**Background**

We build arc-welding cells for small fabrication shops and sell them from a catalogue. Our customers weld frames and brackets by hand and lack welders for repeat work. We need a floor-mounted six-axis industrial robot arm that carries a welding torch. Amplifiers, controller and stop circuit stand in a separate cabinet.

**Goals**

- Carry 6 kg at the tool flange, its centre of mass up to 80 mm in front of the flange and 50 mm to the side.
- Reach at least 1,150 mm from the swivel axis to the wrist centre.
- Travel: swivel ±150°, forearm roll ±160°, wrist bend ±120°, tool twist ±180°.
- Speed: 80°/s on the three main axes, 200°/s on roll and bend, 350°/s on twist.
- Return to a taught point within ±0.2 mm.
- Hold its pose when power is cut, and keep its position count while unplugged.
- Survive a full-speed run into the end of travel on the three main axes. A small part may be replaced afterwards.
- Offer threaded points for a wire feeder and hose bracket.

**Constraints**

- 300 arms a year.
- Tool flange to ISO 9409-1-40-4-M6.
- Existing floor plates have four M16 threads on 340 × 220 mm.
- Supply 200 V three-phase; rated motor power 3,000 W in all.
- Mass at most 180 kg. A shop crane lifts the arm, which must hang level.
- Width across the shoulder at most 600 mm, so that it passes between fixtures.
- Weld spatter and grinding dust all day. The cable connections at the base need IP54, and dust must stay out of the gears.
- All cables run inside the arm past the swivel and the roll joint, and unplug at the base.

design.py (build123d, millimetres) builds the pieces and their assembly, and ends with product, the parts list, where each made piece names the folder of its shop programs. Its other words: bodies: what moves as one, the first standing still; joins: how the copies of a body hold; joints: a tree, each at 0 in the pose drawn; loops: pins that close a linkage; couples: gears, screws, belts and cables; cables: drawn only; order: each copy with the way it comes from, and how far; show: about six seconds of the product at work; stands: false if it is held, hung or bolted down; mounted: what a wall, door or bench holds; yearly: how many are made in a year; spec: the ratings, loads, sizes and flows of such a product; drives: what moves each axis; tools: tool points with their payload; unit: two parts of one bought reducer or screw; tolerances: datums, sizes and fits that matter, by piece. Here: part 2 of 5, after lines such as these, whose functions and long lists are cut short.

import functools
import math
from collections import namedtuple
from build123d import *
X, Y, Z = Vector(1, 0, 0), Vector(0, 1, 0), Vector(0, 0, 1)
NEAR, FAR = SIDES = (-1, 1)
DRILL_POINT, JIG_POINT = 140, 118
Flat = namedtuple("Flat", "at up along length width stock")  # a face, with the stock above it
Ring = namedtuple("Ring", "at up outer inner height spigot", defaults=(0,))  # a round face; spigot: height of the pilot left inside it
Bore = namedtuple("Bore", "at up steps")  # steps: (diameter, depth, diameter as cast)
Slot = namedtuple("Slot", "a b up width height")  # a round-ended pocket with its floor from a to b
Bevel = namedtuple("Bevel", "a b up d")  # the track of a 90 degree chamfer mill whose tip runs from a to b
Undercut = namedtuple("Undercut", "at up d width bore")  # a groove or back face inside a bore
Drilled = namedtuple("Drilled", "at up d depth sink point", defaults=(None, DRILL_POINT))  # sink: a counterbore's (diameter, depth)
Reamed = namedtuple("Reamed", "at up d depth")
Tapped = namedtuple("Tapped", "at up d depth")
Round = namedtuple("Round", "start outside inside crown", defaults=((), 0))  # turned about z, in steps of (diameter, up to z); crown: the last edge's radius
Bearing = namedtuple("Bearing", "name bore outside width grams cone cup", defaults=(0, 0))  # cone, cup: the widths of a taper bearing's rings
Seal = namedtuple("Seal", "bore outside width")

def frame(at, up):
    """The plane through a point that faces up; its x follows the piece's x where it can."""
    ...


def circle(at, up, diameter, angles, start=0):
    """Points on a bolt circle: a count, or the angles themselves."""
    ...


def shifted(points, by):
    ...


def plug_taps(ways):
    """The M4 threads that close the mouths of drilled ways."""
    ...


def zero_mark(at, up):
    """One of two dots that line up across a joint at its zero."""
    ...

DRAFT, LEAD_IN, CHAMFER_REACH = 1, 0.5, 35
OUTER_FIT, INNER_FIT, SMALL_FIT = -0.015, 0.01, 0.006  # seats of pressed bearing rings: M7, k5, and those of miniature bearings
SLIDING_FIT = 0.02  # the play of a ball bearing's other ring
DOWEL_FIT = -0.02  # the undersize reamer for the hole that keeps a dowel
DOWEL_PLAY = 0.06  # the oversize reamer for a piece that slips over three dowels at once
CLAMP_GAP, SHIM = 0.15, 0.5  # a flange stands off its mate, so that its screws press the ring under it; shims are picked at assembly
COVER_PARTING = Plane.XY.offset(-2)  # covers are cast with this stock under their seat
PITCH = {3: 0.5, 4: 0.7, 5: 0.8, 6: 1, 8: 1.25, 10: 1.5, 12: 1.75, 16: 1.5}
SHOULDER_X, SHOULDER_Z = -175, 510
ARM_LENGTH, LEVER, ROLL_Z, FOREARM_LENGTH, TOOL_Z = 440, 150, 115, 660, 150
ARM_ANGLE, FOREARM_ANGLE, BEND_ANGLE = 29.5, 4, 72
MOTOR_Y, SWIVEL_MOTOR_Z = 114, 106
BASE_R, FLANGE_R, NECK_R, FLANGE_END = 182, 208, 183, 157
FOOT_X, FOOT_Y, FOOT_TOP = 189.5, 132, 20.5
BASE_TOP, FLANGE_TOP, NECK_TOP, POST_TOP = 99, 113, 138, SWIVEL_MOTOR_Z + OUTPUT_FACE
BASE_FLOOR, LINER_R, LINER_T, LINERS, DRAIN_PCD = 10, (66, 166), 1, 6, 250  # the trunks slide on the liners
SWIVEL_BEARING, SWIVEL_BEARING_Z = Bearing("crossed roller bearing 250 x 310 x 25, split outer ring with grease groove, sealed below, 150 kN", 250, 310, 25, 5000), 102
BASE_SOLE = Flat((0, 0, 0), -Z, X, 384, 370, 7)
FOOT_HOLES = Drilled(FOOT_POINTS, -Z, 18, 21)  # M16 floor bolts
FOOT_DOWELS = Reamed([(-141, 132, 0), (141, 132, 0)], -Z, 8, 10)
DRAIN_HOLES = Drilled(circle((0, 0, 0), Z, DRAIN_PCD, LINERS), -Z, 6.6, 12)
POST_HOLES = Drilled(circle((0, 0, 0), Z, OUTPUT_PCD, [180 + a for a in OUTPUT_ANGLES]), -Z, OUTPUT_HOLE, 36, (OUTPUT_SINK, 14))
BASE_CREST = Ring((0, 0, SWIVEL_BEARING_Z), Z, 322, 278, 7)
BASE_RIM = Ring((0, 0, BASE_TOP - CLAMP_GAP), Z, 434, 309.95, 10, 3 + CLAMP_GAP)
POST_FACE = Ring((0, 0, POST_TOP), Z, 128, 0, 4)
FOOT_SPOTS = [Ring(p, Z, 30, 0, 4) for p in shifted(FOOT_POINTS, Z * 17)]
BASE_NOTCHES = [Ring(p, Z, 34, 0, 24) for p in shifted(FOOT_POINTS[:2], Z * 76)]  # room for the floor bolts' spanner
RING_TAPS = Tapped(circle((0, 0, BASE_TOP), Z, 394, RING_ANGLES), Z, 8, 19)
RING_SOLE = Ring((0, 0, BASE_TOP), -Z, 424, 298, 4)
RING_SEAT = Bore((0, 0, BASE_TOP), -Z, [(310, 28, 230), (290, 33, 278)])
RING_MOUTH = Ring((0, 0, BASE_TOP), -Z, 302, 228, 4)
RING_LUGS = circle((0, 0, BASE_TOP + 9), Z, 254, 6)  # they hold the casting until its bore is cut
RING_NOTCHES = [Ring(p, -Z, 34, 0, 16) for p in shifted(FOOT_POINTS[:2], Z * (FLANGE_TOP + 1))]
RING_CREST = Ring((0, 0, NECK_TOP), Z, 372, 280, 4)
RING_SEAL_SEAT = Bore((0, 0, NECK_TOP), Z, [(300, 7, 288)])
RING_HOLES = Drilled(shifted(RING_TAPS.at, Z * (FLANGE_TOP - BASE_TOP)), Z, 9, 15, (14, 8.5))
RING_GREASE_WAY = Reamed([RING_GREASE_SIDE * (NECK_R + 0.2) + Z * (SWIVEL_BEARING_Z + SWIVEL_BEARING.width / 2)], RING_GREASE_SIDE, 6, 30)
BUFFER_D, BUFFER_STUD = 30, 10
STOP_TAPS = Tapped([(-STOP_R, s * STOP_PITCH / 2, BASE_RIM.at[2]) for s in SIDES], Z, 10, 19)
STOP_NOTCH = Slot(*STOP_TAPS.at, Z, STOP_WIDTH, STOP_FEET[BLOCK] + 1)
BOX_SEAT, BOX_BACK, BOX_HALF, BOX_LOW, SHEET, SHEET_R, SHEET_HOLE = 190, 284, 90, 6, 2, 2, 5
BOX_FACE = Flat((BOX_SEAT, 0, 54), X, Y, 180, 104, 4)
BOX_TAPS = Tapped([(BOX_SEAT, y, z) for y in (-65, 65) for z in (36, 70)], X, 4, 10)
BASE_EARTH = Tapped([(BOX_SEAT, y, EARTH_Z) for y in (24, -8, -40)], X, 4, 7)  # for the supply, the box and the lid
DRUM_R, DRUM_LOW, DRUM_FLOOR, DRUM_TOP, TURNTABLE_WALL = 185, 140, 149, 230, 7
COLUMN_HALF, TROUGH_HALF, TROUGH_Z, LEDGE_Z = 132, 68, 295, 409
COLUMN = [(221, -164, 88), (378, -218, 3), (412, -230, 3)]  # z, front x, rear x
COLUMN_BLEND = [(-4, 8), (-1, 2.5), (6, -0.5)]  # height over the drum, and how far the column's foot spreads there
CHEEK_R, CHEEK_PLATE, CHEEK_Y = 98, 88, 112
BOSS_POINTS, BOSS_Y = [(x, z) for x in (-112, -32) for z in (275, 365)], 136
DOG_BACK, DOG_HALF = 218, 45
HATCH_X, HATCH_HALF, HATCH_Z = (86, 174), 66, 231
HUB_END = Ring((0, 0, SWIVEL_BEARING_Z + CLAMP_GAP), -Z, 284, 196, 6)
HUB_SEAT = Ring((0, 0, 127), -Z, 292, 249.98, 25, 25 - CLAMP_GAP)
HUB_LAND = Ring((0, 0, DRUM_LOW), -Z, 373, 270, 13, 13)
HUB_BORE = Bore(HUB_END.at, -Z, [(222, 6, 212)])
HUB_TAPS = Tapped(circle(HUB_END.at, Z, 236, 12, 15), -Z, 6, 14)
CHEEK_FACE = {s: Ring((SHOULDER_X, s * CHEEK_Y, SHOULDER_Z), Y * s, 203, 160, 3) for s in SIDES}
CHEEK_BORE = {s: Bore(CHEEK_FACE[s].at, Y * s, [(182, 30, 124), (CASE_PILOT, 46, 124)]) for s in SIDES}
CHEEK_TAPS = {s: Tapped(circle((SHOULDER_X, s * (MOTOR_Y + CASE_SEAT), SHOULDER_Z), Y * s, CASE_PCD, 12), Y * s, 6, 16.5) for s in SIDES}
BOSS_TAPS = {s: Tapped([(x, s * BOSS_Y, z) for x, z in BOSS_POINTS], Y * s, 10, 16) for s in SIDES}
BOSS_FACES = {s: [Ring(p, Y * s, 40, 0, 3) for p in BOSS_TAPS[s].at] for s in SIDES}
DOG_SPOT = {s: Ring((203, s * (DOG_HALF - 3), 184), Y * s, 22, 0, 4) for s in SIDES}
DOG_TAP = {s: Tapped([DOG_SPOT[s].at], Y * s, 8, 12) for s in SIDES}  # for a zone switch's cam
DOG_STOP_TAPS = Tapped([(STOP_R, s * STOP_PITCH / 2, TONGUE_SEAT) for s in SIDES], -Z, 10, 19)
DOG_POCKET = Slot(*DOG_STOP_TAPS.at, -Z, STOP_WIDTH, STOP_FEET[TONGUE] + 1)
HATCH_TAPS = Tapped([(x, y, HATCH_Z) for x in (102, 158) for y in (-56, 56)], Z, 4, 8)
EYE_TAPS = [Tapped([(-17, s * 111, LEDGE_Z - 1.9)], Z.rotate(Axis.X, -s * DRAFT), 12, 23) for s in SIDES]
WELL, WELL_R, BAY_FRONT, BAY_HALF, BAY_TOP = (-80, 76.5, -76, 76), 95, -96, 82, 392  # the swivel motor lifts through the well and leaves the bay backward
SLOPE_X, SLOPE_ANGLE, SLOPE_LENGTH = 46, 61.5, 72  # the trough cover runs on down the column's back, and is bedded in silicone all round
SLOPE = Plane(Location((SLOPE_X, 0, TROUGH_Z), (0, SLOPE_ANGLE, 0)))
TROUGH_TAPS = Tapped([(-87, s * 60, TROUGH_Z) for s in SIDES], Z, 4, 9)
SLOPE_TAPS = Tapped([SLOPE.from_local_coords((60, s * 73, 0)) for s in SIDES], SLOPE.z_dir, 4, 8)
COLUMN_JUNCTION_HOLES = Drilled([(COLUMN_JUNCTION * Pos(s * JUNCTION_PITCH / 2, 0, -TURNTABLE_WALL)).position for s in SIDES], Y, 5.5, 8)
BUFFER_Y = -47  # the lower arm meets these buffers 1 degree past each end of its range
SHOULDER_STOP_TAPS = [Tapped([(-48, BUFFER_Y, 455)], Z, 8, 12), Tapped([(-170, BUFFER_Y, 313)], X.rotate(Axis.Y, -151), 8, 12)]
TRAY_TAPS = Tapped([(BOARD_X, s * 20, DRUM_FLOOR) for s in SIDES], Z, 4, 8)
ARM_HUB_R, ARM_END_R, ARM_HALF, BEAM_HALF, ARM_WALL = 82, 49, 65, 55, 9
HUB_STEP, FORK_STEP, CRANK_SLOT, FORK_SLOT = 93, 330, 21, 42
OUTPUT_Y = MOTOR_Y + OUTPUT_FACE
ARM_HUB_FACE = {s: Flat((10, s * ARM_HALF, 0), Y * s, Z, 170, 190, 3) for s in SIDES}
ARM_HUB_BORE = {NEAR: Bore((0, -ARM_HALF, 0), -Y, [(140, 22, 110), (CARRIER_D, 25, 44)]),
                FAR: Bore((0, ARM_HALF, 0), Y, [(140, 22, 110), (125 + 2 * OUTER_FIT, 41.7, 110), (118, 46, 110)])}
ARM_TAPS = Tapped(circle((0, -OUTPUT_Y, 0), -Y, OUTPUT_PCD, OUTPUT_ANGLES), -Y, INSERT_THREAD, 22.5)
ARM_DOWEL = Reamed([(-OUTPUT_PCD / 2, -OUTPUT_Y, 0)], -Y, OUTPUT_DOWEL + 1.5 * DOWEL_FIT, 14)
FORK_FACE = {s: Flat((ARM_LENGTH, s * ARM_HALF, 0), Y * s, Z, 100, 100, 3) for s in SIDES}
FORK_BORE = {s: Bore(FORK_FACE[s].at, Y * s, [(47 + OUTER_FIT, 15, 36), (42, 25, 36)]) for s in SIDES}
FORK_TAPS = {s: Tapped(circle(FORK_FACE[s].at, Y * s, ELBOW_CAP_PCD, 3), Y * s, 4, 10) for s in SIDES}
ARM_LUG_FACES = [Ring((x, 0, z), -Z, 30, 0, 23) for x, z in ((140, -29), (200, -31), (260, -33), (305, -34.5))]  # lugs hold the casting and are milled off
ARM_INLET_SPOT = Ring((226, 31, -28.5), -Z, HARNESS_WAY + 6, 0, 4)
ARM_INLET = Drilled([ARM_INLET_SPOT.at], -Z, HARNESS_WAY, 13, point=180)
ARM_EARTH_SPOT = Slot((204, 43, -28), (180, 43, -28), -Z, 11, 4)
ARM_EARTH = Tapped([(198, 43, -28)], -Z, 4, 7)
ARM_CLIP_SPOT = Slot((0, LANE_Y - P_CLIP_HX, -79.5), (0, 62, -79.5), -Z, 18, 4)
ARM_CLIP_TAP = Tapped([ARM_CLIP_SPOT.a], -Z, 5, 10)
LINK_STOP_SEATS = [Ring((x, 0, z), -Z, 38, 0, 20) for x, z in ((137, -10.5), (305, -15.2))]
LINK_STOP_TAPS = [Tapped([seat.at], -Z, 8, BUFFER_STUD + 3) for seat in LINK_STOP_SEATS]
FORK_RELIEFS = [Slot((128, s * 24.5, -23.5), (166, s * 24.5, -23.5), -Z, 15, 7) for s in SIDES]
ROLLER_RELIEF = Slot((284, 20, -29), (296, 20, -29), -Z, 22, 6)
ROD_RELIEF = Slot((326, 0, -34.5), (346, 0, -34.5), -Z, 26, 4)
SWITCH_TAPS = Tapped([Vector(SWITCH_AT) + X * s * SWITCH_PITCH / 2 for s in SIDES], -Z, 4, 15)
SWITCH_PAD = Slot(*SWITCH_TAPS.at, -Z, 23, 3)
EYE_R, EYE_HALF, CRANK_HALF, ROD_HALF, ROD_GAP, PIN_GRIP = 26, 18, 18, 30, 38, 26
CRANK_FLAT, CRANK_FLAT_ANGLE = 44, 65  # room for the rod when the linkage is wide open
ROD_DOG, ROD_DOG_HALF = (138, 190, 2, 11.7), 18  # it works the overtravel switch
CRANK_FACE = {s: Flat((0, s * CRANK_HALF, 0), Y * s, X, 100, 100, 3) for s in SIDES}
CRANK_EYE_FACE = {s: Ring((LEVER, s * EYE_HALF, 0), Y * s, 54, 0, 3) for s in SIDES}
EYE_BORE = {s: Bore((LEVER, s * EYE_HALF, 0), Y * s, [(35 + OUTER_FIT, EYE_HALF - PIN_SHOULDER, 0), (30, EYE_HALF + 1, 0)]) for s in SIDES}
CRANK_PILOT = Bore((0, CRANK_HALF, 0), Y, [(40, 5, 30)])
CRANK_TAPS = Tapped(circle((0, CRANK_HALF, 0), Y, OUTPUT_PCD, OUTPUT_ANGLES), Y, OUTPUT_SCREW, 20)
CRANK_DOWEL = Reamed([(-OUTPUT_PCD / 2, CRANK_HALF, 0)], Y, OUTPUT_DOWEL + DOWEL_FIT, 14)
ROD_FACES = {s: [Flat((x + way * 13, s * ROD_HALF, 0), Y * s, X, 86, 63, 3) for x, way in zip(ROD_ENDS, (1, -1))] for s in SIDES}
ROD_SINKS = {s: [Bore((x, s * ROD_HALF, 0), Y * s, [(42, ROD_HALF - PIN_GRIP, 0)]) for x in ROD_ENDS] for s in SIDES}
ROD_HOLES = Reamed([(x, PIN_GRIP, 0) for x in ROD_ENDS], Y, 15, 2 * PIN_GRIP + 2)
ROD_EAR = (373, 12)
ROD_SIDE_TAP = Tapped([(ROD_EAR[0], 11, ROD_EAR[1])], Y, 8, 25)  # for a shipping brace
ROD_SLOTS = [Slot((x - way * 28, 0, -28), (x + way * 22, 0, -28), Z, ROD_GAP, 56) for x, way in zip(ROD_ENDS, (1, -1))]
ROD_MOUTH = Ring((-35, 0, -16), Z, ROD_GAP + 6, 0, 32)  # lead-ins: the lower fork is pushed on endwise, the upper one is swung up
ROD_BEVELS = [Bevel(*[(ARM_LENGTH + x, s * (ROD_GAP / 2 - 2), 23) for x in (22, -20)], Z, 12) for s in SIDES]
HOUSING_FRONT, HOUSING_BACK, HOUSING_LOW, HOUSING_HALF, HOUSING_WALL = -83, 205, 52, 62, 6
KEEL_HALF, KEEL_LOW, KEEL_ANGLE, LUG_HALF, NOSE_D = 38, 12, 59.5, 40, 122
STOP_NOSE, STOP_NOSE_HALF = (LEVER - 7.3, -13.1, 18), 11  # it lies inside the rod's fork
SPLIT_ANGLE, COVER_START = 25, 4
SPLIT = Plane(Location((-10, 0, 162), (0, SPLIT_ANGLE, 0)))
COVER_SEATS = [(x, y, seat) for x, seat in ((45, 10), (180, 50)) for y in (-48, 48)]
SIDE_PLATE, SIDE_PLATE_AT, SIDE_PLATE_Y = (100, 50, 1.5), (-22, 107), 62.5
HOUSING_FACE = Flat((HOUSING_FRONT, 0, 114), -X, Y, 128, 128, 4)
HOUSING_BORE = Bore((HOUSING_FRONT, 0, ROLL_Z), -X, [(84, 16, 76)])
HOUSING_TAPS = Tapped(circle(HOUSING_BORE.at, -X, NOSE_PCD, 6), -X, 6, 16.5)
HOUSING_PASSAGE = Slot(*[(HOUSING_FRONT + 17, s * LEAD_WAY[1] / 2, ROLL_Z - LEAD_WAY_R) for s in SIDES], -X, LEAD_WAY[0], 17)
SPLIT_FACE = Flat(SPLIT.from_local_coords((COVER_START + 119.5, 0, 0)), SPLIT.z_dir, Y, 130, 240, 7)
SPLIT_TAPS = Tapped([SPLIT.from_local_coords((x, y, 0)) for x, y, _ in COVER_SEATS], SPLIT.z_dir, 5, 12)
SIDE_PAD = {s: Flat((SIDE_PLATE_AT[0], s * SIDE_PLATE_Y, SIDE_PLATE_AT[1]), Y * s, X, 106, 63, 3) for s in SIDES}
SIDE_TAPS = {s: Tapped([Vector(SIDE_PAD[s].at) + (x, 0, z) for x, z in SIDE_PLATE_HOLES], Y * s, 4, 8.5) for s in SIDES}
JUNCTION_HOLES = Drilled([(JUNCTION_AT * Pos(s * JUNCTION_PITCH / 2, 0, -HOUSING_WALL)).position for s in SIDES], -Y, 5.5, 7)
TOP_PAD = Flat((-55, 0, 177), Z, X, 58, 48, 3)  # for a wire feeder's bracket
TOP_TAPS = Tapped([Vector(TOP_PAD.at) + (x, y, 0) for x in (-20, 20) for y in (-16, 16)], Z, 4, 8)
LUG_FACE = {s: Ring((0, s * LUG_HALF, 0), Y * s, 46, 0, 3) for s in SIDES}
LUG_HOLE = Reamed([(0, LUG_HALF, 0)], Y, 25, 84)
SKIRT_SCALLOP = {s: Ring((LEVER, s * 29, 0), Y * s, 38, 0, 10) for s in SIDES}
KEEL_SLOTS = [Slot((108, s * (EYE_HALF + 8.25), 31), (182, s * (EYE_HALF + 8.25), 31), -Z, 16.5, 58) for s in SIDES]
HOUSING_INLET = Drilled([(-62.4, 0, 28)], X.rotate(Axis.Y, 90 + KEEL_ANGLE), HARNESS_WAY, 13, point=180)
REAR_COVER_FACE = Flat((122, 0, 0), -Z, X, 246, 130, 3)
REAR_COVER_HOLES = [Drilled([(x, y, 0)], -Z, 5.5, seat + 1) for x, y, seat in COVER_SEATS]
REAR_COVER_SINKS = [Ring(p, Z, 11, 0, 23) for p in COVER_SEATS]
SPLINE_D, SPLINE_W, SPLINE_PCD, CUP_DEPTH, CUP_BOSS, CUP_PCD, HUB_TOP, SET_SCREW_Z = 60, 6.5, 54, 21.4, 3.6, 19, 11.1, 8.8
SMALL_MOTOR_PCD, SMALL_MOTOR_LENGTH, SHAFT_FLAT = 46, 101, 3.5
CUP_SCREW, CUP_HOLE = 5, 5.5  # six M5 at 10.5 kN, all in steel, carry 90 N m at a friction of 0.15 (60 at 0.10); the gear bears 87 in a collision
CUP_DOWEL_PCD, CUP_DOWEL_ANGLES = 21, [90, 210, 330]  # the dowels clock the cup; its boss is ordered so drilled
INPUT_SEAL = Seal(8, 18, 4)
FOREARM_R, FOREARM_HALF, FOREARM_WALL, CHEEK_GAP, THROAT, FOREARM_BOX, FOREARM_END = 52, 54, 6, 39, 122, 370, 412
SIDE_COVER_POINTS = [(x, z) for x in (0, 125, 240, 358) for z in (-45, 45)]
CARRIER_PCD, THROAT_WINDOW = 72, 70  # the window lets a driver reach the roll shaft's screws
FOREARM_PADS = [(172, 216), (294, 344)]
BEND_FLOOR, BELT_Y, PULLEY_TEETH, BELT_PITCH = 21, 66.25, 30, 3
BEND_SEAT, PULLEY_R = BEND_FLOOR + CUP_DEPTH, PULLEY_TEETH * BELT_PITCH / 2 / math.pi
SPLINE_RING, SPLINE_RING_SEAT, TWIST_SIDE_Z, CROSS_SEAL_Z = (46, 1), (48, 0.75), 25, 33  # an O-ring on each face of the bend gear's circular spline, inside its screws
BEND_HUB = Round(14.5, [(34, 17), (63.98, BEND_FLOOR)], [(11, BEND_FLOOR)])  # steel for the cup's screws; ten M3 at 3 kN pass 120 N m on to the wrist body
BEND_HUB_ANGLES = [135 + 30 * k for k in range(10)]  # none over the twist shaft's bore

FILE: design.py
CARRIER_HOLES = Drilled(circle((0, 0, FOREARM_HALF), Z, CARRIER_PCD, 8, 22.5), Z, 3.4, 6)
BEND_SPLINE_TAPS = Tapped(circle((0, 0, BEND_SEAT), Z, SPLINE_PCD, 12), Z, 3, 6)
INPUT_FLOOR = BEND_SEAT + SPLINE_W + SPLINE_RING_SEAT[1]
INPUT_COVER = Round(BEND_SEAT + SPLINE_W, [(59.98, 54), (26, 60)],
                    [(SPLINE_RING_SEAT[0], INPUT_FLOOR), (INPUT_SEAL.outside, INPUT_FLOOR + INPUT_SEAL.width), (16 - SMALL_FIT, 59), (13, 60)])
INPUT_COVER_HOLES = Drilled(circle((0, 0, 54), Z, SPLINE_PCD, 12), Z, 3.4, 7)
BEND_GREASE_TAPS = Tapped(circle((0, 0, 54), Z, 38, [105, 255]), Z, 4, 7)  # inlet and vent
BEND_GENERATOR_Z, WRIST_SHAFT_D = BEND_SEAT + SPLINE_W - 0.3, 7.98  # this generator's hub points into the cup; the shafts are hardened under their seals, and ground
BEND_SHAFT = Round(24.6, [(4 - SMALL_FIT, 28.6), (5.5, 34.5), (10.5, BEND_GENERATOR_Z - HUB_TOP), (WRIST_SHAFT_D, 72)])
BEND_SHAFT_FLATS = [Slot((SHAFT_FLAT, -5, z), (SHAFT_FLAT, 5, z), X, 4, 1) for z in (BEND_GENERATOR_Z - SET_SCREW_Z, BELT_Y)]
GEAR_TEETH, GEAR_MODULE, GEAR_FACE, GEAR_BACK, GEAR_SCREW_Z = 24, 1, 5, 23, 18.5
CROSS_SHAFT = Round(10, [(WRIST_SHAFT_D, 59), (10.5, 60.5), (7.99, 72)])
CROSS_SHAFT_FLATS = [Slot((SHAFT_FLAT, -5, z), (SHAFT_FLAT, 5, z), X, 4, 1) for z in (GEAR_SCREW_Z, BELT_Y)]

# Wrist, z from the wrist centre to the tool
WRIST_D, WRIST_HALF, WRIST_END, BARREL_END, WRIST_NOSE_END = 90, 37, 68, 102, 122
TWIST_CUP_Z = 93
TWIST_SEAT = TWIST_CUP_Z - CUP_DEPTH
BARREL_POINTS = [(x, y, WRIST_END) for x in (-33, 33) for y in (-21, 21)]
WRIST_SIDE = {s: Flat((0, s * WRIST_HALF, 12), Y * s, Z, 122, 96, 3) for s in SIDES}
WRIST_BORE = {NEAR: Bore((0, -WRIST_HALF, 0), -Y, [(78 + OUTER_FIT, 14, 70), (73, 16, 0), (64, 20, 0), (36, 24, 0)]),
              FAR: Bore((0, WRIST_HALF, 0), Y, [(42 + OUTER_FIT, WRIST_HALF - TWIST_SIDE_Z, 36)])}
WRIST_HUB_TAPS = Tapped(circle((0, -BEND_HUB.outside[0][1], 0), -Y, SPLINE_PCD, BEND_HUB_ANGLES), -Y, 3, 9)
WRIST_SIDE_TAP = Tapped([(19, -WRIST_HALF, 61)], -Y, 5, 6)  # for the torch cable's clip
WRIST_FACE = Flat((0, 0, WRIST_END), Z, X, 94, 84, 4)
TWIST_BORE = Bore((0, 0, WRIST_END), Z, [(SPLINE_D, 7.5, 0), (30 + SLIDING_FIT, 45, 22), (26.5, 57, 22)])
CIRCLIP_GROOVE = Undercut((0, 0, 57.3), Z, 31.4, 1.3, 30)  # DIN 472, 30 x 1.2
BARREL_TAPS = Tapped(BARREL_POINTS, Z, 4, 12)
TWIST_ACCESS = [Drilled([(s * WRIST_D / 2, 0, TWIST_SEAT - SET_SCREW_Z)], X * s, 3.3, 31) for s in SIDES]  # for the set screw's key, and for grease
TWIST_PLUG_TAPS = plug_taps(TWIST_ACCESS)
MITRE_GREASE_WAYS = [Drilled([(s * (WRIST_D / 2 + 1), 0, 0)], X * s, 3.3, 28) for s in SIDES]  # inlet and vent
MITRE_PLUG_TAPS = plug_taps(MITRE_GREASE_WAYS)
TWIST_SHAFT = Round(10, [(7.99, GEAR_BACK), (10 + SMALL_FIT, 32), (14, 47), (10 + SMALL_FIT, TWIST_SEAT - HUB_TOP), (7.99, TWIST_SEAT)])
TWIST_SHAFT_FLATS = [Slot((SHAFT_FLAT, -5, z), (SHAFT_FLAT, 5, z), X, 4, 1) for z in (GEAR_SCREW_Z, TWIST_SEAT - SET_SCREW_Z)]
TOOL_BEARING, TOOL_BEARING_Z, TOOL_SEAL = Bearing("crossed roller bearing 40 x 65 x 10, split outer ring, 10.6 kN", 40, 65, 10, 160), 98, Seal(45, 62, 8)
# The barrel carries the circular spline, so that the cup is meshed on the bench and the wave generator enters it last
BARREL = Round(WRIST_END, [(WRIST_D, BARREL_END)], [(SPLINE_D, TWIST_SEAT), (46, 84), (SPLINE_D, TOOL_BEARING_Z), (65, BARREL_END)])
TWIST_SPLINE_TAPS = Tapped(circle((0, 0, TWIST_SEAT), Z, SPLINE_PCD, 12, 15), -Z, 3, 7)
BARREL_HOLES = Drilled(shifted(BARREL_POINTS, Z * (BARREL_END - WRIST_END)), Z, 4.5, 35)
BARREL_SIDE = {s: Flat((0, s * WRIST_HALF, 85), Y * s, X, 56, 50, 8) for s in SIDES}
BARREL_NOTCHES = {s: [Slot((x, s * 30, 88), (x, s * 30, 104), Y * s, 11, 8) for x in (-29, 29)] for s in SIDES}
WRIST_NOSE = Round(BARREL_END + CLAMP_GAP, [(WRIST_D, WRIST_NOSE_END)], [(65, 108), (57, 114), (62, WRIST_NOSE_END)])
WRIST_NOSE_HOLES = Drilled(shifted(BARREL_POINTS, Z * (WRIST_NOSE_END - WRIST_END)), Z, 4.5, 21, (8, 14))
# The hub's pilot is faced to suit the measured bearing: it seats in the flange, under the screws, as the hub's rim nips the inner ring
FLANGE_FLOOR, RING_NIP = 101.5, 0.02
OUTPUT_HUB = Round(TWIST_CUP_Z, [(46, TOOL_BEARING_Z + RING_NIP), (29.98, FLANGE_FLOOR)], [(11, FLANGE_FLOOR)])
OUTPUT_HUB_HOLES = Drilled(circle((0, 0, FLANGE_FLOOR), Z, CUP_PCD, 6), Z, CUP_HOLE, 9.5)
OUTPUT_HUB_DOWELS = Reamed(circle((0, 0, FLANGE_FLOOR), -Z, CUP_DOWEL_PCD, CUP_DOWEL_ANGLES), Z, 3 + DOWEL_PLAY, 9.5)
TOOL_FLANGE = Round(TOOL_BEARING_Z + CLAMP_GAP, [(40, 108), (45, 123), (68, 144), (49.98, TOOL_Z)], [(30, FLANGE_FLOOR), (0, 144), (25, TOOL_Z)])  # ISO 9409-1-40-4-M6
TOOL_TAPS = Tapped(circle((0, 0, TOOL_Z), Z, 40, 4, 45), Z, 6, 10)
TOOL_PIN = Reamed([(20, 0, TOOL_Z)], Z, 6, 7)
FLANGE_CUP_TAPS = Tapped(circle((0, 0, FLANGE_FLOOR), Z, CUP_PCD, 6), -Z, CUP_SCREW, 10.5)
FLANGE_CUP_DOWELS = Reamed(circle((0, 0, FLANGE_FLOOR), -Z, CUP_DOWEL_PCD, CUP_DOWEL_ANGLES), -Z, 3 + DOWEL_FIT, 5.6)

# Zero marks, on the far side: they pair up with the swivel ahead, the lower arm upright, the forearm level and the wrist straight.
# They tell the motor's turn; its encoder's angle at zero is recorded at the works
ELBOW_MARK_ANGLE = 25
FORK_MARK_SIDE = X.rotate(Axis.Y, 90 - ELBOW_MARK_ANGLE)
RING_MARK = zero_mark((0, NECK_R, NECK_TOP - 5), Y)
TURNTABLE_MARKS = [zero_mark((0, DRUM_R, DRUM_LOW + 5), Y), zero_mark((SHOULDER_X - CHEEK_R - 0.5, TROUGH_HALF + 5, SHOULDER_Z), -X)]
ARM_MARKS = [zero_mark((0, ARM_HALF - 8, ARM_HUB_R - 0.9), Z), zero_mark(Vector(ARM_LENGTH, FORK_SLOT + 5, 0) + FORK_MARK_SIDE * (ARM_END_R - 0.7), FORK_MARK_SIDE)]
HOUSING_MARK = zero_mark(Vector(ARM_END_R + 6, KEEL_HALF, 0).rotate(Axis.Y, -ELBOW_MARK_ANGLE), Y)
SEAL_CAP_MARK = zero_mark((0, NOSE_D / 2, 158), Y)
FOREARM_MARKS = [zero_mark((FOREARM_END - 5, FOREARM_R - 1, 0), Y), zero_mark((0.7 - FOREARM_R, CHEEK_GAP + 5, 0), -X)]
WRIST_MARK = zero_mark((0, WRIST_HALF, FOREARM_R + 5), Y)
WRIST_NOSE_MARK = zero_mark((0, WRIST_D / 2, WRIST_NOSE_END - 5), Y)
FLANGE_MARK = zero_mark((0, 34, WRIST_NOSE_END + 6), Y)

# Where each link stands
ARM = Location((SHOULDER_X, 0, SHOULDER_Z), (0, -ARM_ANGLE, 0))
CRANK = Location((SHOULDER_X, 0, SHOULDER_Z), (0, FOREARM_ANGLE, 0))
ROD = Location((CRANK * Pos(LEVER, 0, 0)).position, (0, -ARM_ANGLE, 0))
ELBOW = Location((ARM * Pos(ARM_LENGTH, 0, 0)).position, (0, FOREARM_ANGLE, 0))
ROLL = ELBOW * Location((HOUSING_FRONT, 0, ROLL_Z), (0, -90, 0))
FOREARM = ELBOW * Pos(-FOREARM_LENGTH, 0, ROLL_Z)
WRIST = FOREARM * Rot(0, -90 - BEND_ANGLE, 0)
OUTWARD = {s: Rot(-90 * s, 0, 0) for s in SIDES}  # turns z toward that side
SWIVEL_DRIVE = Location((0, 0, SWIVEL_MOTOR_Z), (0, 0, 180))
CHEEK_DRIVES = [Pos(SHOULDER_X, s * MOTOR_Y, SHOULDER_Z) * OUTWARD[s] for s in SIDES]
MAIN_DRIVES = [SWIVEL_DRIVE, *CHEEK_DRIVES]


# ---------------------------------------------------------------- sketches and features
def outline(*corners):
    """A face round circles (x, y, r), anticlockwise, joined by tangents. r = 0 is a sharp corner, r < 0 a hollow."""
    runs = []
    for (x0, y0, r0), (x1, y1, r1) in zip(corners, corners[1:] + corners[:1]):
        angle = math.atan2(y1 - y0, x1 - x0) - math.acos((r0 - r1) / math.hypot(x1 - x0, y1 - y0))
        normal = Vector(math.cos(angle), math.sin(angle))
        runs.append((Vector(x0, y0) + normal * r0, Vector(x1, y1) + normal * r1))
    edges = []
    for (a, b), (c, _) in zip(runs, runs[1:] + runs[:1]):
        edges.append(Edge.make_line(a, b))
        if (c - b).length > 1e-6:
            edges.append(Edge.make_tangent_arc(b, b - a, c))
    return Face(Wire(edges))


def panel(x0, x1, y0, y1, r=0):
    return outline((x0 + r, y0 + r, r), (x1 - r, y0 + r, r), (x1 - r, y1 - r, r), (x0 + r, y1 - r, r))


def disc(r, x=0, y=0):
    return Face(Wire.make_circle(r, Plane((x, y, 0))))


def drafted(face, plane, height, edge=0, draft=DRAFT):
    """A face drawn out of the sand from a plane, with its far edge rounded."""
    with BuildPart() as pad:
        extrude(plane * face, height, taper=draft)
        if edge:
            fillet(pad.faces().sort_by(Axis(plane.origin, plane.z_dir))[-1].edges(), edge)
    return pad.part


def pads(face, y0, y1, edge=0, draft=DRAFT):
    """A side view (x, z) drawn out from y0 to y1 on both sides."""
    near = drafted(face, Plane.XZ.offset(y0), y1 - y0, edge, draft)
    return [near, near.mirror(Plane.XZ)]


def slab(face, half, edge=0):
    """A side view (x, z) drawn out to both sides of the parting at y = 0."""
    with BuildPart() as both:
        add(pads(face, 0, half, edge))
    return both.part


def between(x0=-600, x1=600, z0=-600, z1=900):
    """All within these limits, with draft from the parting at y = 0."""
    return slab(panel(x0, x1, z0, z1), 260)


def spun(*points, plane=Plane.XY):
    """A section of (radius, height) revolved about the plane's normal."""
    with BuildPart() as body:
        revolve(Face(Wire.make_polygon([(r, 0, z) for r, z in points])), Axis.Z)
    return body.part.moved(plane.location)


def tube(outer, inner, z0, z1, plane=Plane.XY):
    return spun((inner / 2, z0), (outer / 2, z0), (outer / 2, z1), (inner / 2, z1), plane=plane)


def blend(radius, z, r):
    """The cast fillet round an upright cylinder that stands at z."""
    with BuildPart() as body:
        revolve(Plane.XZ * (panel(radius - 2, radius + r, z - 2, z + r) - disc(r + 0.2, radius + r, z + r)), Axis.Z)
    return body.part


def section_of(piece):
    """The (radius, z) corners of a turned piece, anticlockwise, with a lead-in on every outer edge."""
    def stairs(steps):
        return [(d / 2, z) for (d, to), since in zip(steps, [piece.start] + [to for _, to in steps]) for z in (since, to)]

    end = piece.outside[-1][1]
    inside = list(piece.inside) + ([] if piece.inside and piece.inside[-1][1] == end else [(0, end)])
    corners, points = [Vector(p) for p in stairs(piece.outside) + stairs(inside)[::-1]], []
    for before, at, after in zip(corners[-1:] + corners, corners, corners[1:] + corners):
        a, b = at - before, after - at
        if at.X > 0 and a.cross(b).Z > 0:
            size = LEAD_IN if min(a.length, b.length) > 3 * LEAD_IN else 0.3
            size = piece.crown if piece.crown and at.Y == end and a.Y > 0 else size
            points += [at - a.normalized() * size, at + b.normalized() * size]
        else:
            points.append(at)
    return [(round(p.X, 4), round(p.Y, 4)) for p in points]


def drill_point(d, angle=DRILL_POINT):
    return d / 2 / math.tan(math.radians(angle / 2))


def pilot_drill(hole):
    """Diameter and depth of the drill that goes before a tap or reamer."""
    if isinstance(hole, Tapped):
        return round(hole.d - PITCH[hole.d] + 0.001, 1), hole.depth + 2 * PITCH[hole.d]
    return (round(hole.d - 0.2, 1), hole.depth + 1) if isinstance(hole, Reamed) else (hole.d, hole.depth)


def removed_by(cut):
    """The solids that a machined feature takes away."""
    if isinstance(cut, Flat):
        place = Plane(cut.at, x_dir=cut.along, z_dir=cut.up)
        return [Solid.extrude(place * panel(-cut.length / 2, cut.length / 2, -cut.width / 2, cut.width / 2), cut.up * cut.stock)]
    if isinstance(cut, Slot):
        run = Vector(cut.b) - Vector(cut.a)
        place = Plane(cut.a, x_dir=run, z_dir=cut.up)
        return [Solid.extrude(place * outline((0, 0, cut.width / 2), (run.length, 0, cut.width / 2)), cut.up * cut.height)]
    if isinstance(cut, Bevel):
        run, r = Vector(cut.b) - Vector(cut.a), cut.d / 2
        return [Solid.extrude(Plane(cut.a, x_dir=cut.up, z_dir=run) * outline((0, 0, 0), (r, -r, 0), (r, r, 0)), run)]
    if isinstance(cut, Undercut):
        return [tube(cut.d, 0, -cut.width, 0, frame(cut.at, cut.up))]
    if isinstance(cut, Ring):
        r = cut.inner / 2
        wall = [(r - LEAD_IN, cut.height + 1), (r - LEAD_IN, cut.spigot), (r, cut.spigot - LEAD_IN)] if cut.spigot else [(r, cut.height)]
        return [spun((r, 0), (cut.outer / 2, 0), (cut.outer / 2, wall[0][1]), *wall, plane=frame(cut.at, cut.up))]
    if isinstance(cut, Bore):
        points, top = [(0, 0)], 0
        for d, depth, _ in cut.steps:
            points += [(d / 2 + LEAD_IN, -top), (d / 2, -top - LEAD_IN), (d / 2, -depth)] if top < CHAMFER_REACH else [(d / 2, -top), (d / 2, -depth)]
            top = depth
        return [spun(*points, (0, -top), plane=frame(cut.at, cut.up))]
    d, depth = pilot_drill(cut)
    mouth = cut.sink if isinstance(cut, Drilled) else (cut.d, cut.depth)
    points = [(mouth[0] / 2, 0), (mouth[0] / 2, -mouth[1]), (d / 2, -mouth[1])] if mouth else [(d / 2, 0)]
    hole = spun((0, 0), *points, (d / 2, -depth), (0, -depth - drill_point(d, getattr(cut, "point", DRILL_POINT))))
    return [hole.moved(frame(p, cut.up).location) for p in cut.at]


def listed(*features):
    """Features one by one, out of lists and out of tables by side."""
    for feature in features:
        if isinstance(feature, (list, dict)):
            yield from listed(*(feature.values() if isinstance(feature, dict) else feature))
        else:
            yield feature


def machine(*features):
    """Cuts machined features from the piece that is being built."""
    if features:
        add([solid for feature in listed(*features) for solid in removed_by(feature)], mode=Mode.SUBTRACT)


def turned(piece, *features):
    with BuildPart() as part:
        add(spun(*section_of(piece)))
        if piece.crown:
            d, end = piece.outside[-1]
            with Locations((0, 0, end - piece.crown)):
                Torus(d / 2 - piece.crown, piece.crown)
        machine(*features)
    return part.part


# ---------------------------------------------------------------- castings: the skin as cast, its cores, then the machining
@functools.cache
def base_skin():
    with BuildPart() as skin:
        add(spun((0, 75), (BASE_R - 2, 75), (FLANGE_R - 3, 90), (FLANGE_R - 3, 112), (0, 112)))  # lip under the flange ring
        add(between(x1=FLANGE_END), mode=Mode.INTERSECT)
        add(tube(2 * BASE_R, 0, -10, 112))
        with BuildPart(mode=Mode.PRIVATE) as foot:
            x, y = FOOT_X - 10.2, FOOT_Y - 8
            extrude(Plane.XY.offset(-10) * outline((FOOT_X, 0, 0), (x, y, 8), (0, 174, 0), (-x, y, 8), (-FOOT_X, 0, 0), (-x, -y, 8), (0, -174, 0), (x, -y, 8)), 40)
            add(between(z1=FOOT_TOP) + blend(BASE_R, FOOT_TOP - 3, 8), mode=Mode.INTERSECT)
        add(foot.part)
        add(slab(panel(145, BOX_SEAT + 3, 6, BASE_TOP + 3), BOX_HALF - 1))  # pad for the connector box
        add(slab(outline((-206, 77, 7), (-174, 56, 0), (-174, 104, 0), (-213, 104, 0)), 31, 4))  # boss under the stop block
        add(between(z0=-6, z1=108), mode=Mode.INTERSECT)
    return skin.part


def base_cores():
    with BuildPart() as core:  # the cable room round the reducer's post
        add(spun((0, POST_TOP + 3), (60, POST_TOP + 3), (61, 14), (65, BASE_FLOOR), (168, BASE_FLOOR), (173, 15), (173, 68), (143, 86), (143, 150), (0, 150)))
        add(between(z1=140), mode=Mode.INTERSECT)
        add(slab(panel(150, 225, 30, 76, 6), 52, 5))
    return [core.part]


def make_base():
    with BuildPart() as base:
        add(base_skin())
        add(base_cores(), mode=Mode.SUBTRACT)
        machine(BASE_SOLE, BASE_CREST, BASE_RIM, POST_FACE, BOX_FACE, BASE_NOTCHES, FOOT_SPOTS)
        machine(FOOT_HOLES, FOOT_DOWELS, DRAIN_HOLES, POST_HOLES, RING_TAPS, STOP_TAPS, BOX_TAPS, BASE_EARTH)
    return base.part


@functools.cache
def flange_ring_skin():
    sole = Plane.XY.offset(BASE_TOP - 3)
    with BuildPart() as skin:
        add(drafted(disc(FLANGE_R), sole, FLANGE_TOP - BASE_TOP + 3, 2))
        add(blend(NECK_R + 0.2, FLANGE_TOP, 3))
        add(drafted(panel(-220, FLANGE_END, -220, 220), sole, 30), mode=Mode.INTERSECT)
        add(drafted(disc(NECK_R + 0.5), sole, NECK_TOP - BASE_TOP + 6))
        add(spun((0, 95), (141, 95), (142.5, 142), (0, 142)), mode=Mode.SUBTRACT)
        add([drafted(outline((p.X, p.Y, 10), (p.X * 1.15, p.Y * 1.15, 14)), sole, 12) for p in RING_LUGS])
    return skin.part


def make_flange_ring():
    with BuildPart() as ring:
        add(flange_ring_skin())
        machine(RING_SOLE, RING_MOUTH, RING_SEAT, RING_NOTCHES, RING_CREST, RING_SEAL_SEAT, RING_HOLES, STOP_NOTCH)
        machine(RING_GREASE_WAY, RING_MARK)
    return ring.part


def column_plan(z, front, rear, wall):
    nose, tail = (front + 73, COLUMN_HALF - 72, 72 - wall), (rear - 14, COLUMN_HALF - 12, 12 - wall)
    return Plane.XY.offset(z) * outline((rear - wall, 0, 0), tail, nose, (front + wall, 0, 0), *[(x, -y, r) for x, y, r in (nose, tail)])


def column(wall=0):
    """The forward-leaning column, or with a wall the room inside it."""
    with BuildPart() as body:
        loft([column_plan(z - wall / 4, front, rear, wall) for z, front, rear in COLUMN], ruled=True)
        add(between(z1=LEDGE_Z - wall), mode=Mode.INTERSECT)
    return body.part


def column_foot():
    """The blend from the column's sides into the drum's top."""
    low, high = map(Vector, COLUMN[:2])
    with BuildPart() as foot:
        loft([column_plan(*(low + (high - low) * (DRUM_TOP + up - low.X) / (high.X - low.X)), -out) for up, out in COLUMN_BLEND])
        add(tube(2 * DRUM_R - 12, 0, DRUM_TOP - 10, DRUM_TOP + 20), mode=Mode.INTERSECT)
    return foot.part


def hatch_pad():
    with BuildPart() as pad:
        add(slab(panel(*HATCH_X, 216, HATCH_Z + 4), HATCH_HALF))
        add(slab(panel(72, HATCH_X[0] + 2, 216, HATCH_Z + 4), BAY_HALF - 0.5))  # sill of the well
    return pad.part


def shoulder_lugs():
    """The seats of the lower arm's two buffers, on the trough's near wall."""
    r = BUFFER_D / 2 + 1
    sides = [outline((r, 0, 0), (-r, 0, 0), (4 - r, -39, 4), (r - 4, -39, 4)), outline((r, 0, 0), (-r, 0, 0), (-r - 3, -6, 0), (3, -45, 0), (r - 4, -16, 4))]
    return [drafted(side, Plane((x, -TROUGH_HALF, z), x_dir=Y.cross(tap.up), z_dir=-Y), -(TROUGH_HALF + BUFFER_Y + BUFFER_D / 2), draft=0)
            for side, tap in zip(sides, SHOULDER_STOP_TAPS) for x, _, z in tap.at]


def on_slope(along, above=0):
    """A corner of a side view, on the trough cover's sloping seat."""
    x, _, z = SLOPE.from_local_coords((along, 0, above))
    return x, z, 0


def over_slope(front, length, thickness, radius):
    """The side view of a layer that lies on the trough's floor and bends down the slope."""
    knee = SLOPE_X - radius * math.tan(math.radians(SLOPE_ANGLE / 2)), TROUGH_Z - radius
    return outline((front, TROUGH_Z, 0), (*knee, -radius), on_slope(length), on_slope(length, thickness), (*knee, radius + thickness), (front, TROUGH_Z + thickness, 0))


@functools.cache
def turntable_skin():
    with BuildPart() as skin:
        revolve(Plane.XZ * outline((0, 120, 0), (DRUM_R, 120, 0), (DRUM_R - 7, DRUM_TOP - 6.8, 7), (0, DRUM_TOP + 1, 0)), Axis.Z)
        add(between(z0=DRUM_LOW - 6, z1=DRUM_TOP), mode=Mode.INTERSECT)
        add(spun((0, 90), (128.5, 90), (128.5, 114), (138, 123), (138, 150), (0, 150)) & between(z0=SWIVEL_BEARING_Z - 5))  # bearing hub
        add(column())
        add(column_foot())
        add(pads(outline((-221, 400, 0), (-16, 400, 0), (SHOULDER_X, SHOULDER_Z, CHEEK_R - 1)), TROUGH_HALF - 2, CHEEK_PLATE, 3))
        add(pads(disc(CHEEK_R + 0.5, SHOULDER_X, SHOULDER_Z), TROUGH_HALF - 2, CHEEK_Y + 2))
        add(pads(panel(-204, -130, 400, 430), TROUGH_HALF, CHEEK_Y - 4))  # saddles under the rings
        for x, z in BOSS_POINTS:
            add(pads(disc(18, x, z), COLUMN_HALF - 4, BOSS_Y + 2, draft=25))
        add(hatch_pad())
        add(slab(outline((178, 168, 0), (DOG_BACK - 6, 174, 6), (DOG_BACK - 12, 214, 12), (178, 226, 0)), DOG_HALF, 4))  # stop dog
        add(shoulder_lugs())
    return skin.part


def turntable_cores():
    wall = TURNTABLE_WALL
    with BuildPart() as room:
        add(column(wall))
        add(slab(panel(-300, 200, TROUGH_Z - wall, 500, 20), TROUGH_HALF + wall, 12), mode=Mode.SUBTRACT)
        add(slab(panel(BAY_FRONT - wall, 200, TROUGH_Z - wall, 500, 10), BAY_HALF + wall, 6), mode=Mode.SUBTRACT)
        add(pads(panel(-34, 10, 376, 410), 70, 130), mode=Mode.SUBTRACT)  # metal for the eye bolts
        add(spun((0, 55), (107, 55), (107, 128), (122, DRUM_FLOOR), (DRUM_R - wall - 4, DRUM_FLOOR), (DRUM_R - wall, DRUM_FLOOR + 4), (DRUM_R - wall, 218), (DRUM_R - wall - 2, 220), (0, 220)) & between(z0=60))
        add(slab(panel(98, 160, 210, 244, 5), 45, 4))  # hatch
        extrude(Plane.XY.offset(210) * (panel(*WELL) & disc(WELL_R)), TROUGH_Z - 208)
        add(pads(panel(-90, -58, 390, 420, 5), 94, 112, 4))  # cable slots in the ledges
    with BuildPart() as trough:
        add(slab(outline((-300, TROUGH_Z, 0), (60, TROUGH_Z, 0), (92, HATCH_Z + 2, 0), (166, HATCH_Z + 2, 0), (166, 290, 0), (-80, 635, 0), (-300, 635, 0)), TROUGH_HALF))
        add(slab(outline((BAY_FRONT - 1, TROUGH_Z + 1, 0), on_slope(0, 1), on_slope(72, 1), (90, HATCH_Z + 1, 0), (90, 305, 0), (20, BAY_TOP, 0), (BAY_FRONT + 5, BAY_TOP - 6, 6)), BAY_HALF))
        add(hatch_pad().split(Plane.XY.offset(HATCH_Z)).split(SLOPE))  # the core leaves the seats of hatch and cover flat
        extrude(Plane.XZ * over_slope(BAY_FRONT + 1, SLOPE_LENGTH + 0.5, 4, 4), BAY_HALF - 0.5, both=True)
        add(slab(panel(68, 84, HATCH_Z + 2, 256), 62))
        add(pads(panel(-94, -54, LEDGE_Z - 2.5, 426), CHEEK_PLATE, 116, draft=0))  # flat seats for the slot bushes
        add([spun((0, 60), (64, 60), (64, 85), (88.5, 85), (87.6, 135), (0, 139), plane=frame((SHOULDER_X, 0, SHOULDER_Z), Y * s)) for s in SIDES])
        add(room.part)
        add(shoulder_lugs(), mode=Mode.SUBTRACT)
    return [trough.part]


def make_turntable():
    with BuildPart() as turntable:
        add(turntable_skin())
        add(turntable_cores(), mode=Mode.SUBTRACT)
        machine(HUB_END, HUB_SEAT, HUB_LAND, HUB_BORE, HUB_TAPS, DOG_POCKET, DOG_STOP_TAPS)
        machine(CHEEK_FACE, CHEEK_BORE, CHEEK_TAPS, BOSS_FACES, BOSS_TAPS, DOG_SPOT, DOG_TAP)
        machine(HATCH_TAPS, TRAY_TAPS, TROUGH_TAPS, SLOPE_TAPS, EYE_TAPS, SHOULDER_STOP_TAPS, COLUMN_JUNCTION_HOLES, TURNTABLE_MARKS)
    return turntable.part

@functools.cache
def lower_arm_skin():
    with BuildPart() as skin:
        add(slab(outline((0, 0, ARM_HUB_R), (90, -38, -10), (HUB_STEP - 1, -20, 8), (HUB_STEP - 8, 72, 8)), ARM_HALF + 2, 6))
        add(slab(outline((80, -26, 0), (340, -35, 0), (340, 70, 0), (80, 78, 0)), BEAM_HALF, 6))
        add(slab(outline((FORK_STEP + 7, -30, 7), (ARM_LENGTH, 0, ARM_END_R), (356, 12, 60), (FORK_STEP + 7, 65, 7)), ARM_HALF - 2, 4))
        add([slab(panel(x - 10, x + 10, z - 21, z + 5, 3), 7) for (x, _, z), *_ in ARM_LUG_FACES])
        add(pads(disc(ARM_END_R - 1.6, ARM_LENGTH, 0), 50, ARM_HALF + 2))
    return skin.part


def lower_arm_cores():
    wall = ARM_WALL
    with BuildPart() as core:
        add(slab(panel(-110, 84, -110, 110, 8), CRANK_SLOT, 3))
        add(slab(outline((40, -110, 0), (120, -110, 0), (120, -32, 0), (40, -14, 0)), CRANK_SLOT - 0.5))
        add(slab(outline((12, 72, 4), (90, 60, 4), (90, 120, 4), (12, 120, 4)), 30), mode=Mode.SUBTRACT)  # the front face runs on over the slot
        add(slab(panel(70, 120, 4, 48), 16))
        add(slab(outline((104, -19 + wall, 8), (360, -28 + wall, 8), (360, 61 - wall, 8), (104, 69 - wall, 8)), BEAM_HALF - wall, 6))
        for (x, _, z), *_ in LINK_STOP_SEATS:  # bosses behind the buffers
            add(drafted(disc(28, x), Plane.XY.offset(-30), z + BUFFER_STUD + 30.5, 6, 3), mode=Mode.SUBTRACT)
        add(slab(panel(118, 178, -26, -16.5, 3), 37), mode=Mode.SUBTRACT)
        add(slab(panel(346, 520, -80, 100, 8), FORK_SLOT, 4))
        add([slab(disc(19, ARM_LENGTH, 0), 85), slab(disc(24), 43)])
        for side, floor in zip(SIDES, (OUTPUT_Y + 2, 0)):
            add(spun((0, floor), (56, floor), (56, 45), (68, 45), (67.3, 85), (0, 85), plane=frame((0, 0, 0), Y * side)))
    return [core.part]


def make_lower_arm():
    with BuildPart() as arm:
        add(lower_arm_skin())
        add(lower_arm_cores(), mode=Mode.SUBTRACT)
        machine(ARM_HUB_FACE, ARM_HUB_BORE, ARM_TAPS, ARM_DOWEL, FORK_FACE, FORK_BORE, FORK_TAPS)
        machine(ARM_LUG_FACES, ARM_INLET_SPOT, ARM_INLET, SWITCH_PAD, SWITCH_TAPS, ARM_CLIP_SPOT, ARM_CLIP_TAP, ARM_MARKS)
        machine(LINK_STOP_SEATS, LINK_STOP_TAPS, FORK_RELIEFS, ROLLER_RELIEF, ROD_RELIEF, ARM_EARTH_SPOT, ARM_EARTH)
    return arm.part


@functools.cache
def crank_skin():
    with BuildPart() as skin:  # hooked, so that it clears the lower arm when the robot folds
        add(slab(outline((0, 0, 50), (LEVER - 2, -70, EYE_R), (LEVER, 0, EYE_R), (92, 12, -30)), CRANK_HALF - 1, 3))
        add([slab(disc(46), CRANK_HALF + 2), slab(disc(EYE_R - 3.5, LEVER), EYE_HALF + 2)])
        add([pad.rotate(Axis.Y, -CRANK_FLAT_ANGLE) for pad in pads(panel(CRANK_FLAT, 54, -40, 40), 0, 22, draft=-DRAFT)], mode=Mode.SUBTRACT)
        add(pads(outline((104, -45, 7), (142, -66, 8), (142, -47, 7)), 0, 22, draft=-3), mode=Mode.SUBTRACT)
        add(spun((0, -22), (17, -22), (16, 0), (17, 22), (0, 22), plane=Plane.XZ), mode=Mode.SUBTRACT)
    return skin.part


def make_crank():
    with BuildPart() as crank:
        add(crank_skin())
        machine(CRANK_FACE, CRANK_EYE_FACE, EYE_BORE, CRANK_PILOT, CRANK_TAPS, CRANK_DOWEL)
    return crank.part


@functools.cache
def link_rod_skin():
    with BuildPart() as skin:
        add(slab(outline((0, 0, EYE_R + 1), (47, -13, 7), (47, 12, 7)), ROD_HALF + 2, 4))
        mirror(about=Plane.YZ.offset(ARM_LENGTH / 2))
        add(slab(outline((42, -19, 0), (ARM_LENGTH - 42, -19, 0), (ARM_LENGTH - 42, 18, 0), (*ROD_EAR, 11), (335, 33, -20), (42, 16, 0)), 11, 3))
        add(pads(panel(*ROD_DOG[:2], ROD_DOG[3], 30, 3), 0, 12, draft=-DRAFT), mode=Mode.SUBTRACT)  # room for the arm's outer buffer
        add(slab(panel(*ROD_DOG, 2), ROD_DOG_HALF))
    return skin.part


def make_link_rod():
    with BuildPart() as rod:
        add(link_rod_skin())
        machine(ROD_FACES, ROD_SINKS, ROD_HOLES, ROD_SLOTS, ROD_SIDE_TAP)
        machine(ROD_MOUTH, ROD_BEVELS)
    return rod.part


def elbow_shell(wall=0):
    """Housing and rear cover as one body, or with a wall the room inside them."""
    r = 22 - wall
    with BuildPart() as body:
        add(slab(outline((-120, 20, r), (HOUSING_BACK - 22, 20, r), (HOUSING_BACK - 22, 125, r), (112, 42, 120 - wall), (-120, 145, r)), HOUSING_HALF - wall, 18 - wall))
        add(between(x0=HOUSING_FRONT + (14 if wall else -3), z0=HOUSING_LOW - 1 + wall), mode=Mode.INTERSECT)
    return body.part


@functools.cache
def elbow_housing_skin():
    collar = frame((HOUSING_FRONT, 0, ROLL_Z), X)
    x, z = SIDE_PLATE_AT
    with BuildPart() as skin:
        add(elbow_shell())
        add(Solid.extrude(Plane.YZ.offset(COVER_START + 2) * outline((0, 3.5, 0), (80, 2, 0), (80, 150, 0), (-80, 150, 0), (-80, 2, 0)), X * 300).moved(SPLIT.location), mode=Mode.SUBTRACT)
        add(spun((0, -6), (NOSE_D / 2, -6), (NOSE_D / 2, 44), (46, 62), (0, 62), plane=collar) & between(x0=HOUSING_FRONT - 2.5))
        add(slab(outline((-80, 58, 0), (-4, 0, 36), (46, KEEL_LOW - 12, -12), (HOUSING_BACK - 18, KEEL_LOW + 12, 12), (HOUSING_BACK - 4, 56, 0)), KEEL_HALF, 3))
        add(slab(outline((LEVER, 0, EYE_R), (LEVER + EYE_R, 20, 0), (LEVER - EYE_R, 20, 0)), EYE_HALF + 3))
        add(slab(outline((LEVER, 0, EYE_R - 1), STOP_NOSE), STOP_NOSE_HALF, 3))
        add(slab(disc(20), LUG_HALF + 2))
        add(slab(panel(HOUSING_FRONT + 1, HOUSING_FRONT + 55, 162, TOP_PAD.at[2] + 2, 2), 22, 1.5))
        add(pads(panel(x - 51, x + 51, z - 26, z + 26, 5), HOUSING_HALF - 1, SIDE_PLATE_Y + 2))
    return skin.part


def elbow_housing_cores():
    x, z = SIDE_PLATE_AT
    with BuildPart() as core:
        add(elbow_shell(HOUSING_WALL))
        add([tube(20, 0, -20, 3.5, frame(p, SPLIT.z_dir)) for p in SPLIT_TAPS.at], mode=Mode.SUBTRACT)
        add(slab(outline((-64, 62, 5), (-35, 10, 5), (0, 0, -26), (40, 24, 6), (92, 24, 6), (92, 62, 6)), KEEL_HALF - HOUSING_WALL, 3))
        add(slab(panel(COVER_START + 1, 32, -6, 10), 50).moved(SPLIT.location))
        add(tube(78, 0, -30, 20, frame(HOUSING_BORE.at, X)) & between(x0=HOUSING_FRONT - 25))
        add(slab(panel(x - 35, x + 35, z - 14, z + 14, 7), 80))
    return [core.part]


def make_elbow_housing():
    with BuildPart() as housing:
        add(elbow_housing_skin())
        add(elbow_housing_cores(), mode=Mode.SUBTRACT)
        machine(HOUSING_FACE, HOUSING_BORE, HOUSING_TAPS, HOUSING_PASSAGE, SPLIT_FACE, SPLIT_TAPS, TOP_PAD, TOP_TAPS)
        machine(KEEL_SLOTS, SKIRT_SCALLOP, EYE_BORE, LUG_FACE, LUG_HOLE, SIDE_PAD, SIDE_TAPS, JUNCTION_HOLES, HOUSING_INLET, HOUSING_MARK)
    return housing.part


def core_print(face, parting):
    """The foot on which a cover's core stands in the lower half of the mould."""
    return drafted(face, parting.offset(-15), 15, draft=-5)


@functools.cache
def rear_cover_skin():
    with BuildPart() as skin:
        add(elbow_shell().moved(SPLIT.location.inverse()))
        add(drafted(panel(COVER_START, 260, 0.2 - HOUSING_HALF, HOUSING_HALF - 0.2), COVER_PARTING, 100), mode=Mode.INTERSECT)
    return skin.part


def rear_cover_cores():
    with BuildPart() as core:
        add(elbow_shell(HOUSING_WALL - 1).moved(SPLIT.location.inverse()))
        add(drafted(panel(0, 260, -56.5, 56.5), COVER_PARTING, 100, draft=1.5), mode=Mode.INTERSECT)
        for x, y, _ in COVER_SEATS:
            add(drafted(outline((x, y, 7), (x, y * 1.3, 7)), COVER_PARTING, 90, draft=-1), mode=Mode.SUBTRACT)
        add(core_print(panel(-6, 242, -56, 56, 3), COVER_PARTING))
    return [core.part]


def make_rear_cover():
    with BuildPart() as cover:
        add(rear_cover_skin())
        add(rear_cover_cores(), mode=Mode.SUBTRACT)
        machine(REAR_COVER_FACE, REAR_COVER_HOLES, REAR_COVER_SINKS)
    return cover.part


@functools.cache
def forearm_skin():
    r = FOREARM_R
    with BuildPart() as skin:
        add(slab(outline((0, 0, r), (FOREARM_BOX - 8, 8 - r, 8), (FOREARM_BOX - 8, r - 8, 8)), FOREARM_HALF + 2, 3))
        add(pads(panel(54, THROAT + 2, -26, 26, 8), FOREARM_HALF - 7, FOREARM_HALF + 3, draft=-20), mode=Mode.SUBTRACT)  # pockets under the covers
        add(tube(2 * r - 2, 0, FOREARM_BOX - 10, FOREARM_END + 6, Plane.YZ) & between(x1=FOREARM_END + 3))
        add([slab(panel(*ends, r - 6, r + 2, 3), 30, 2) for ends in FOREARM_PADS])
    return skin.part


def forearm_cores():
    inner = FOREARM_R - FOREARM_WALL
    with BuildPart() as core:  # the fork's gap, and the motor room
        add(slab(panel(-80, THROAT, -80, 80, 8), CHEEK_GAP, 5))
        add(slab(disc(30), 75))
        add(slab(panel(THROAT + 9, FOREARM_BOX - 7, -inner, inner, 6), FOREARM_HALF - 10, 4))
        for x, z in SIDE_COVER_POINTS[4:]:
            add(pads(disc(7, x, z), 38, 50), mode=Mode.SUBTRACT)
        add(slab(panel(142, 346, -25, 25, 8), 75))
        add(tube(THROAT_WINDOW, 0, THROAT - 5, THROAT + 12, Plane.YZ))
        add(spun((0, 350), (40, 350), (40, FOREARM_END - 19), (37, FOREARM_END - 16), (18, FOREARM_END - 16), (18, 440), (0, 446), plane=Plane.YZ))
    return [core.part]
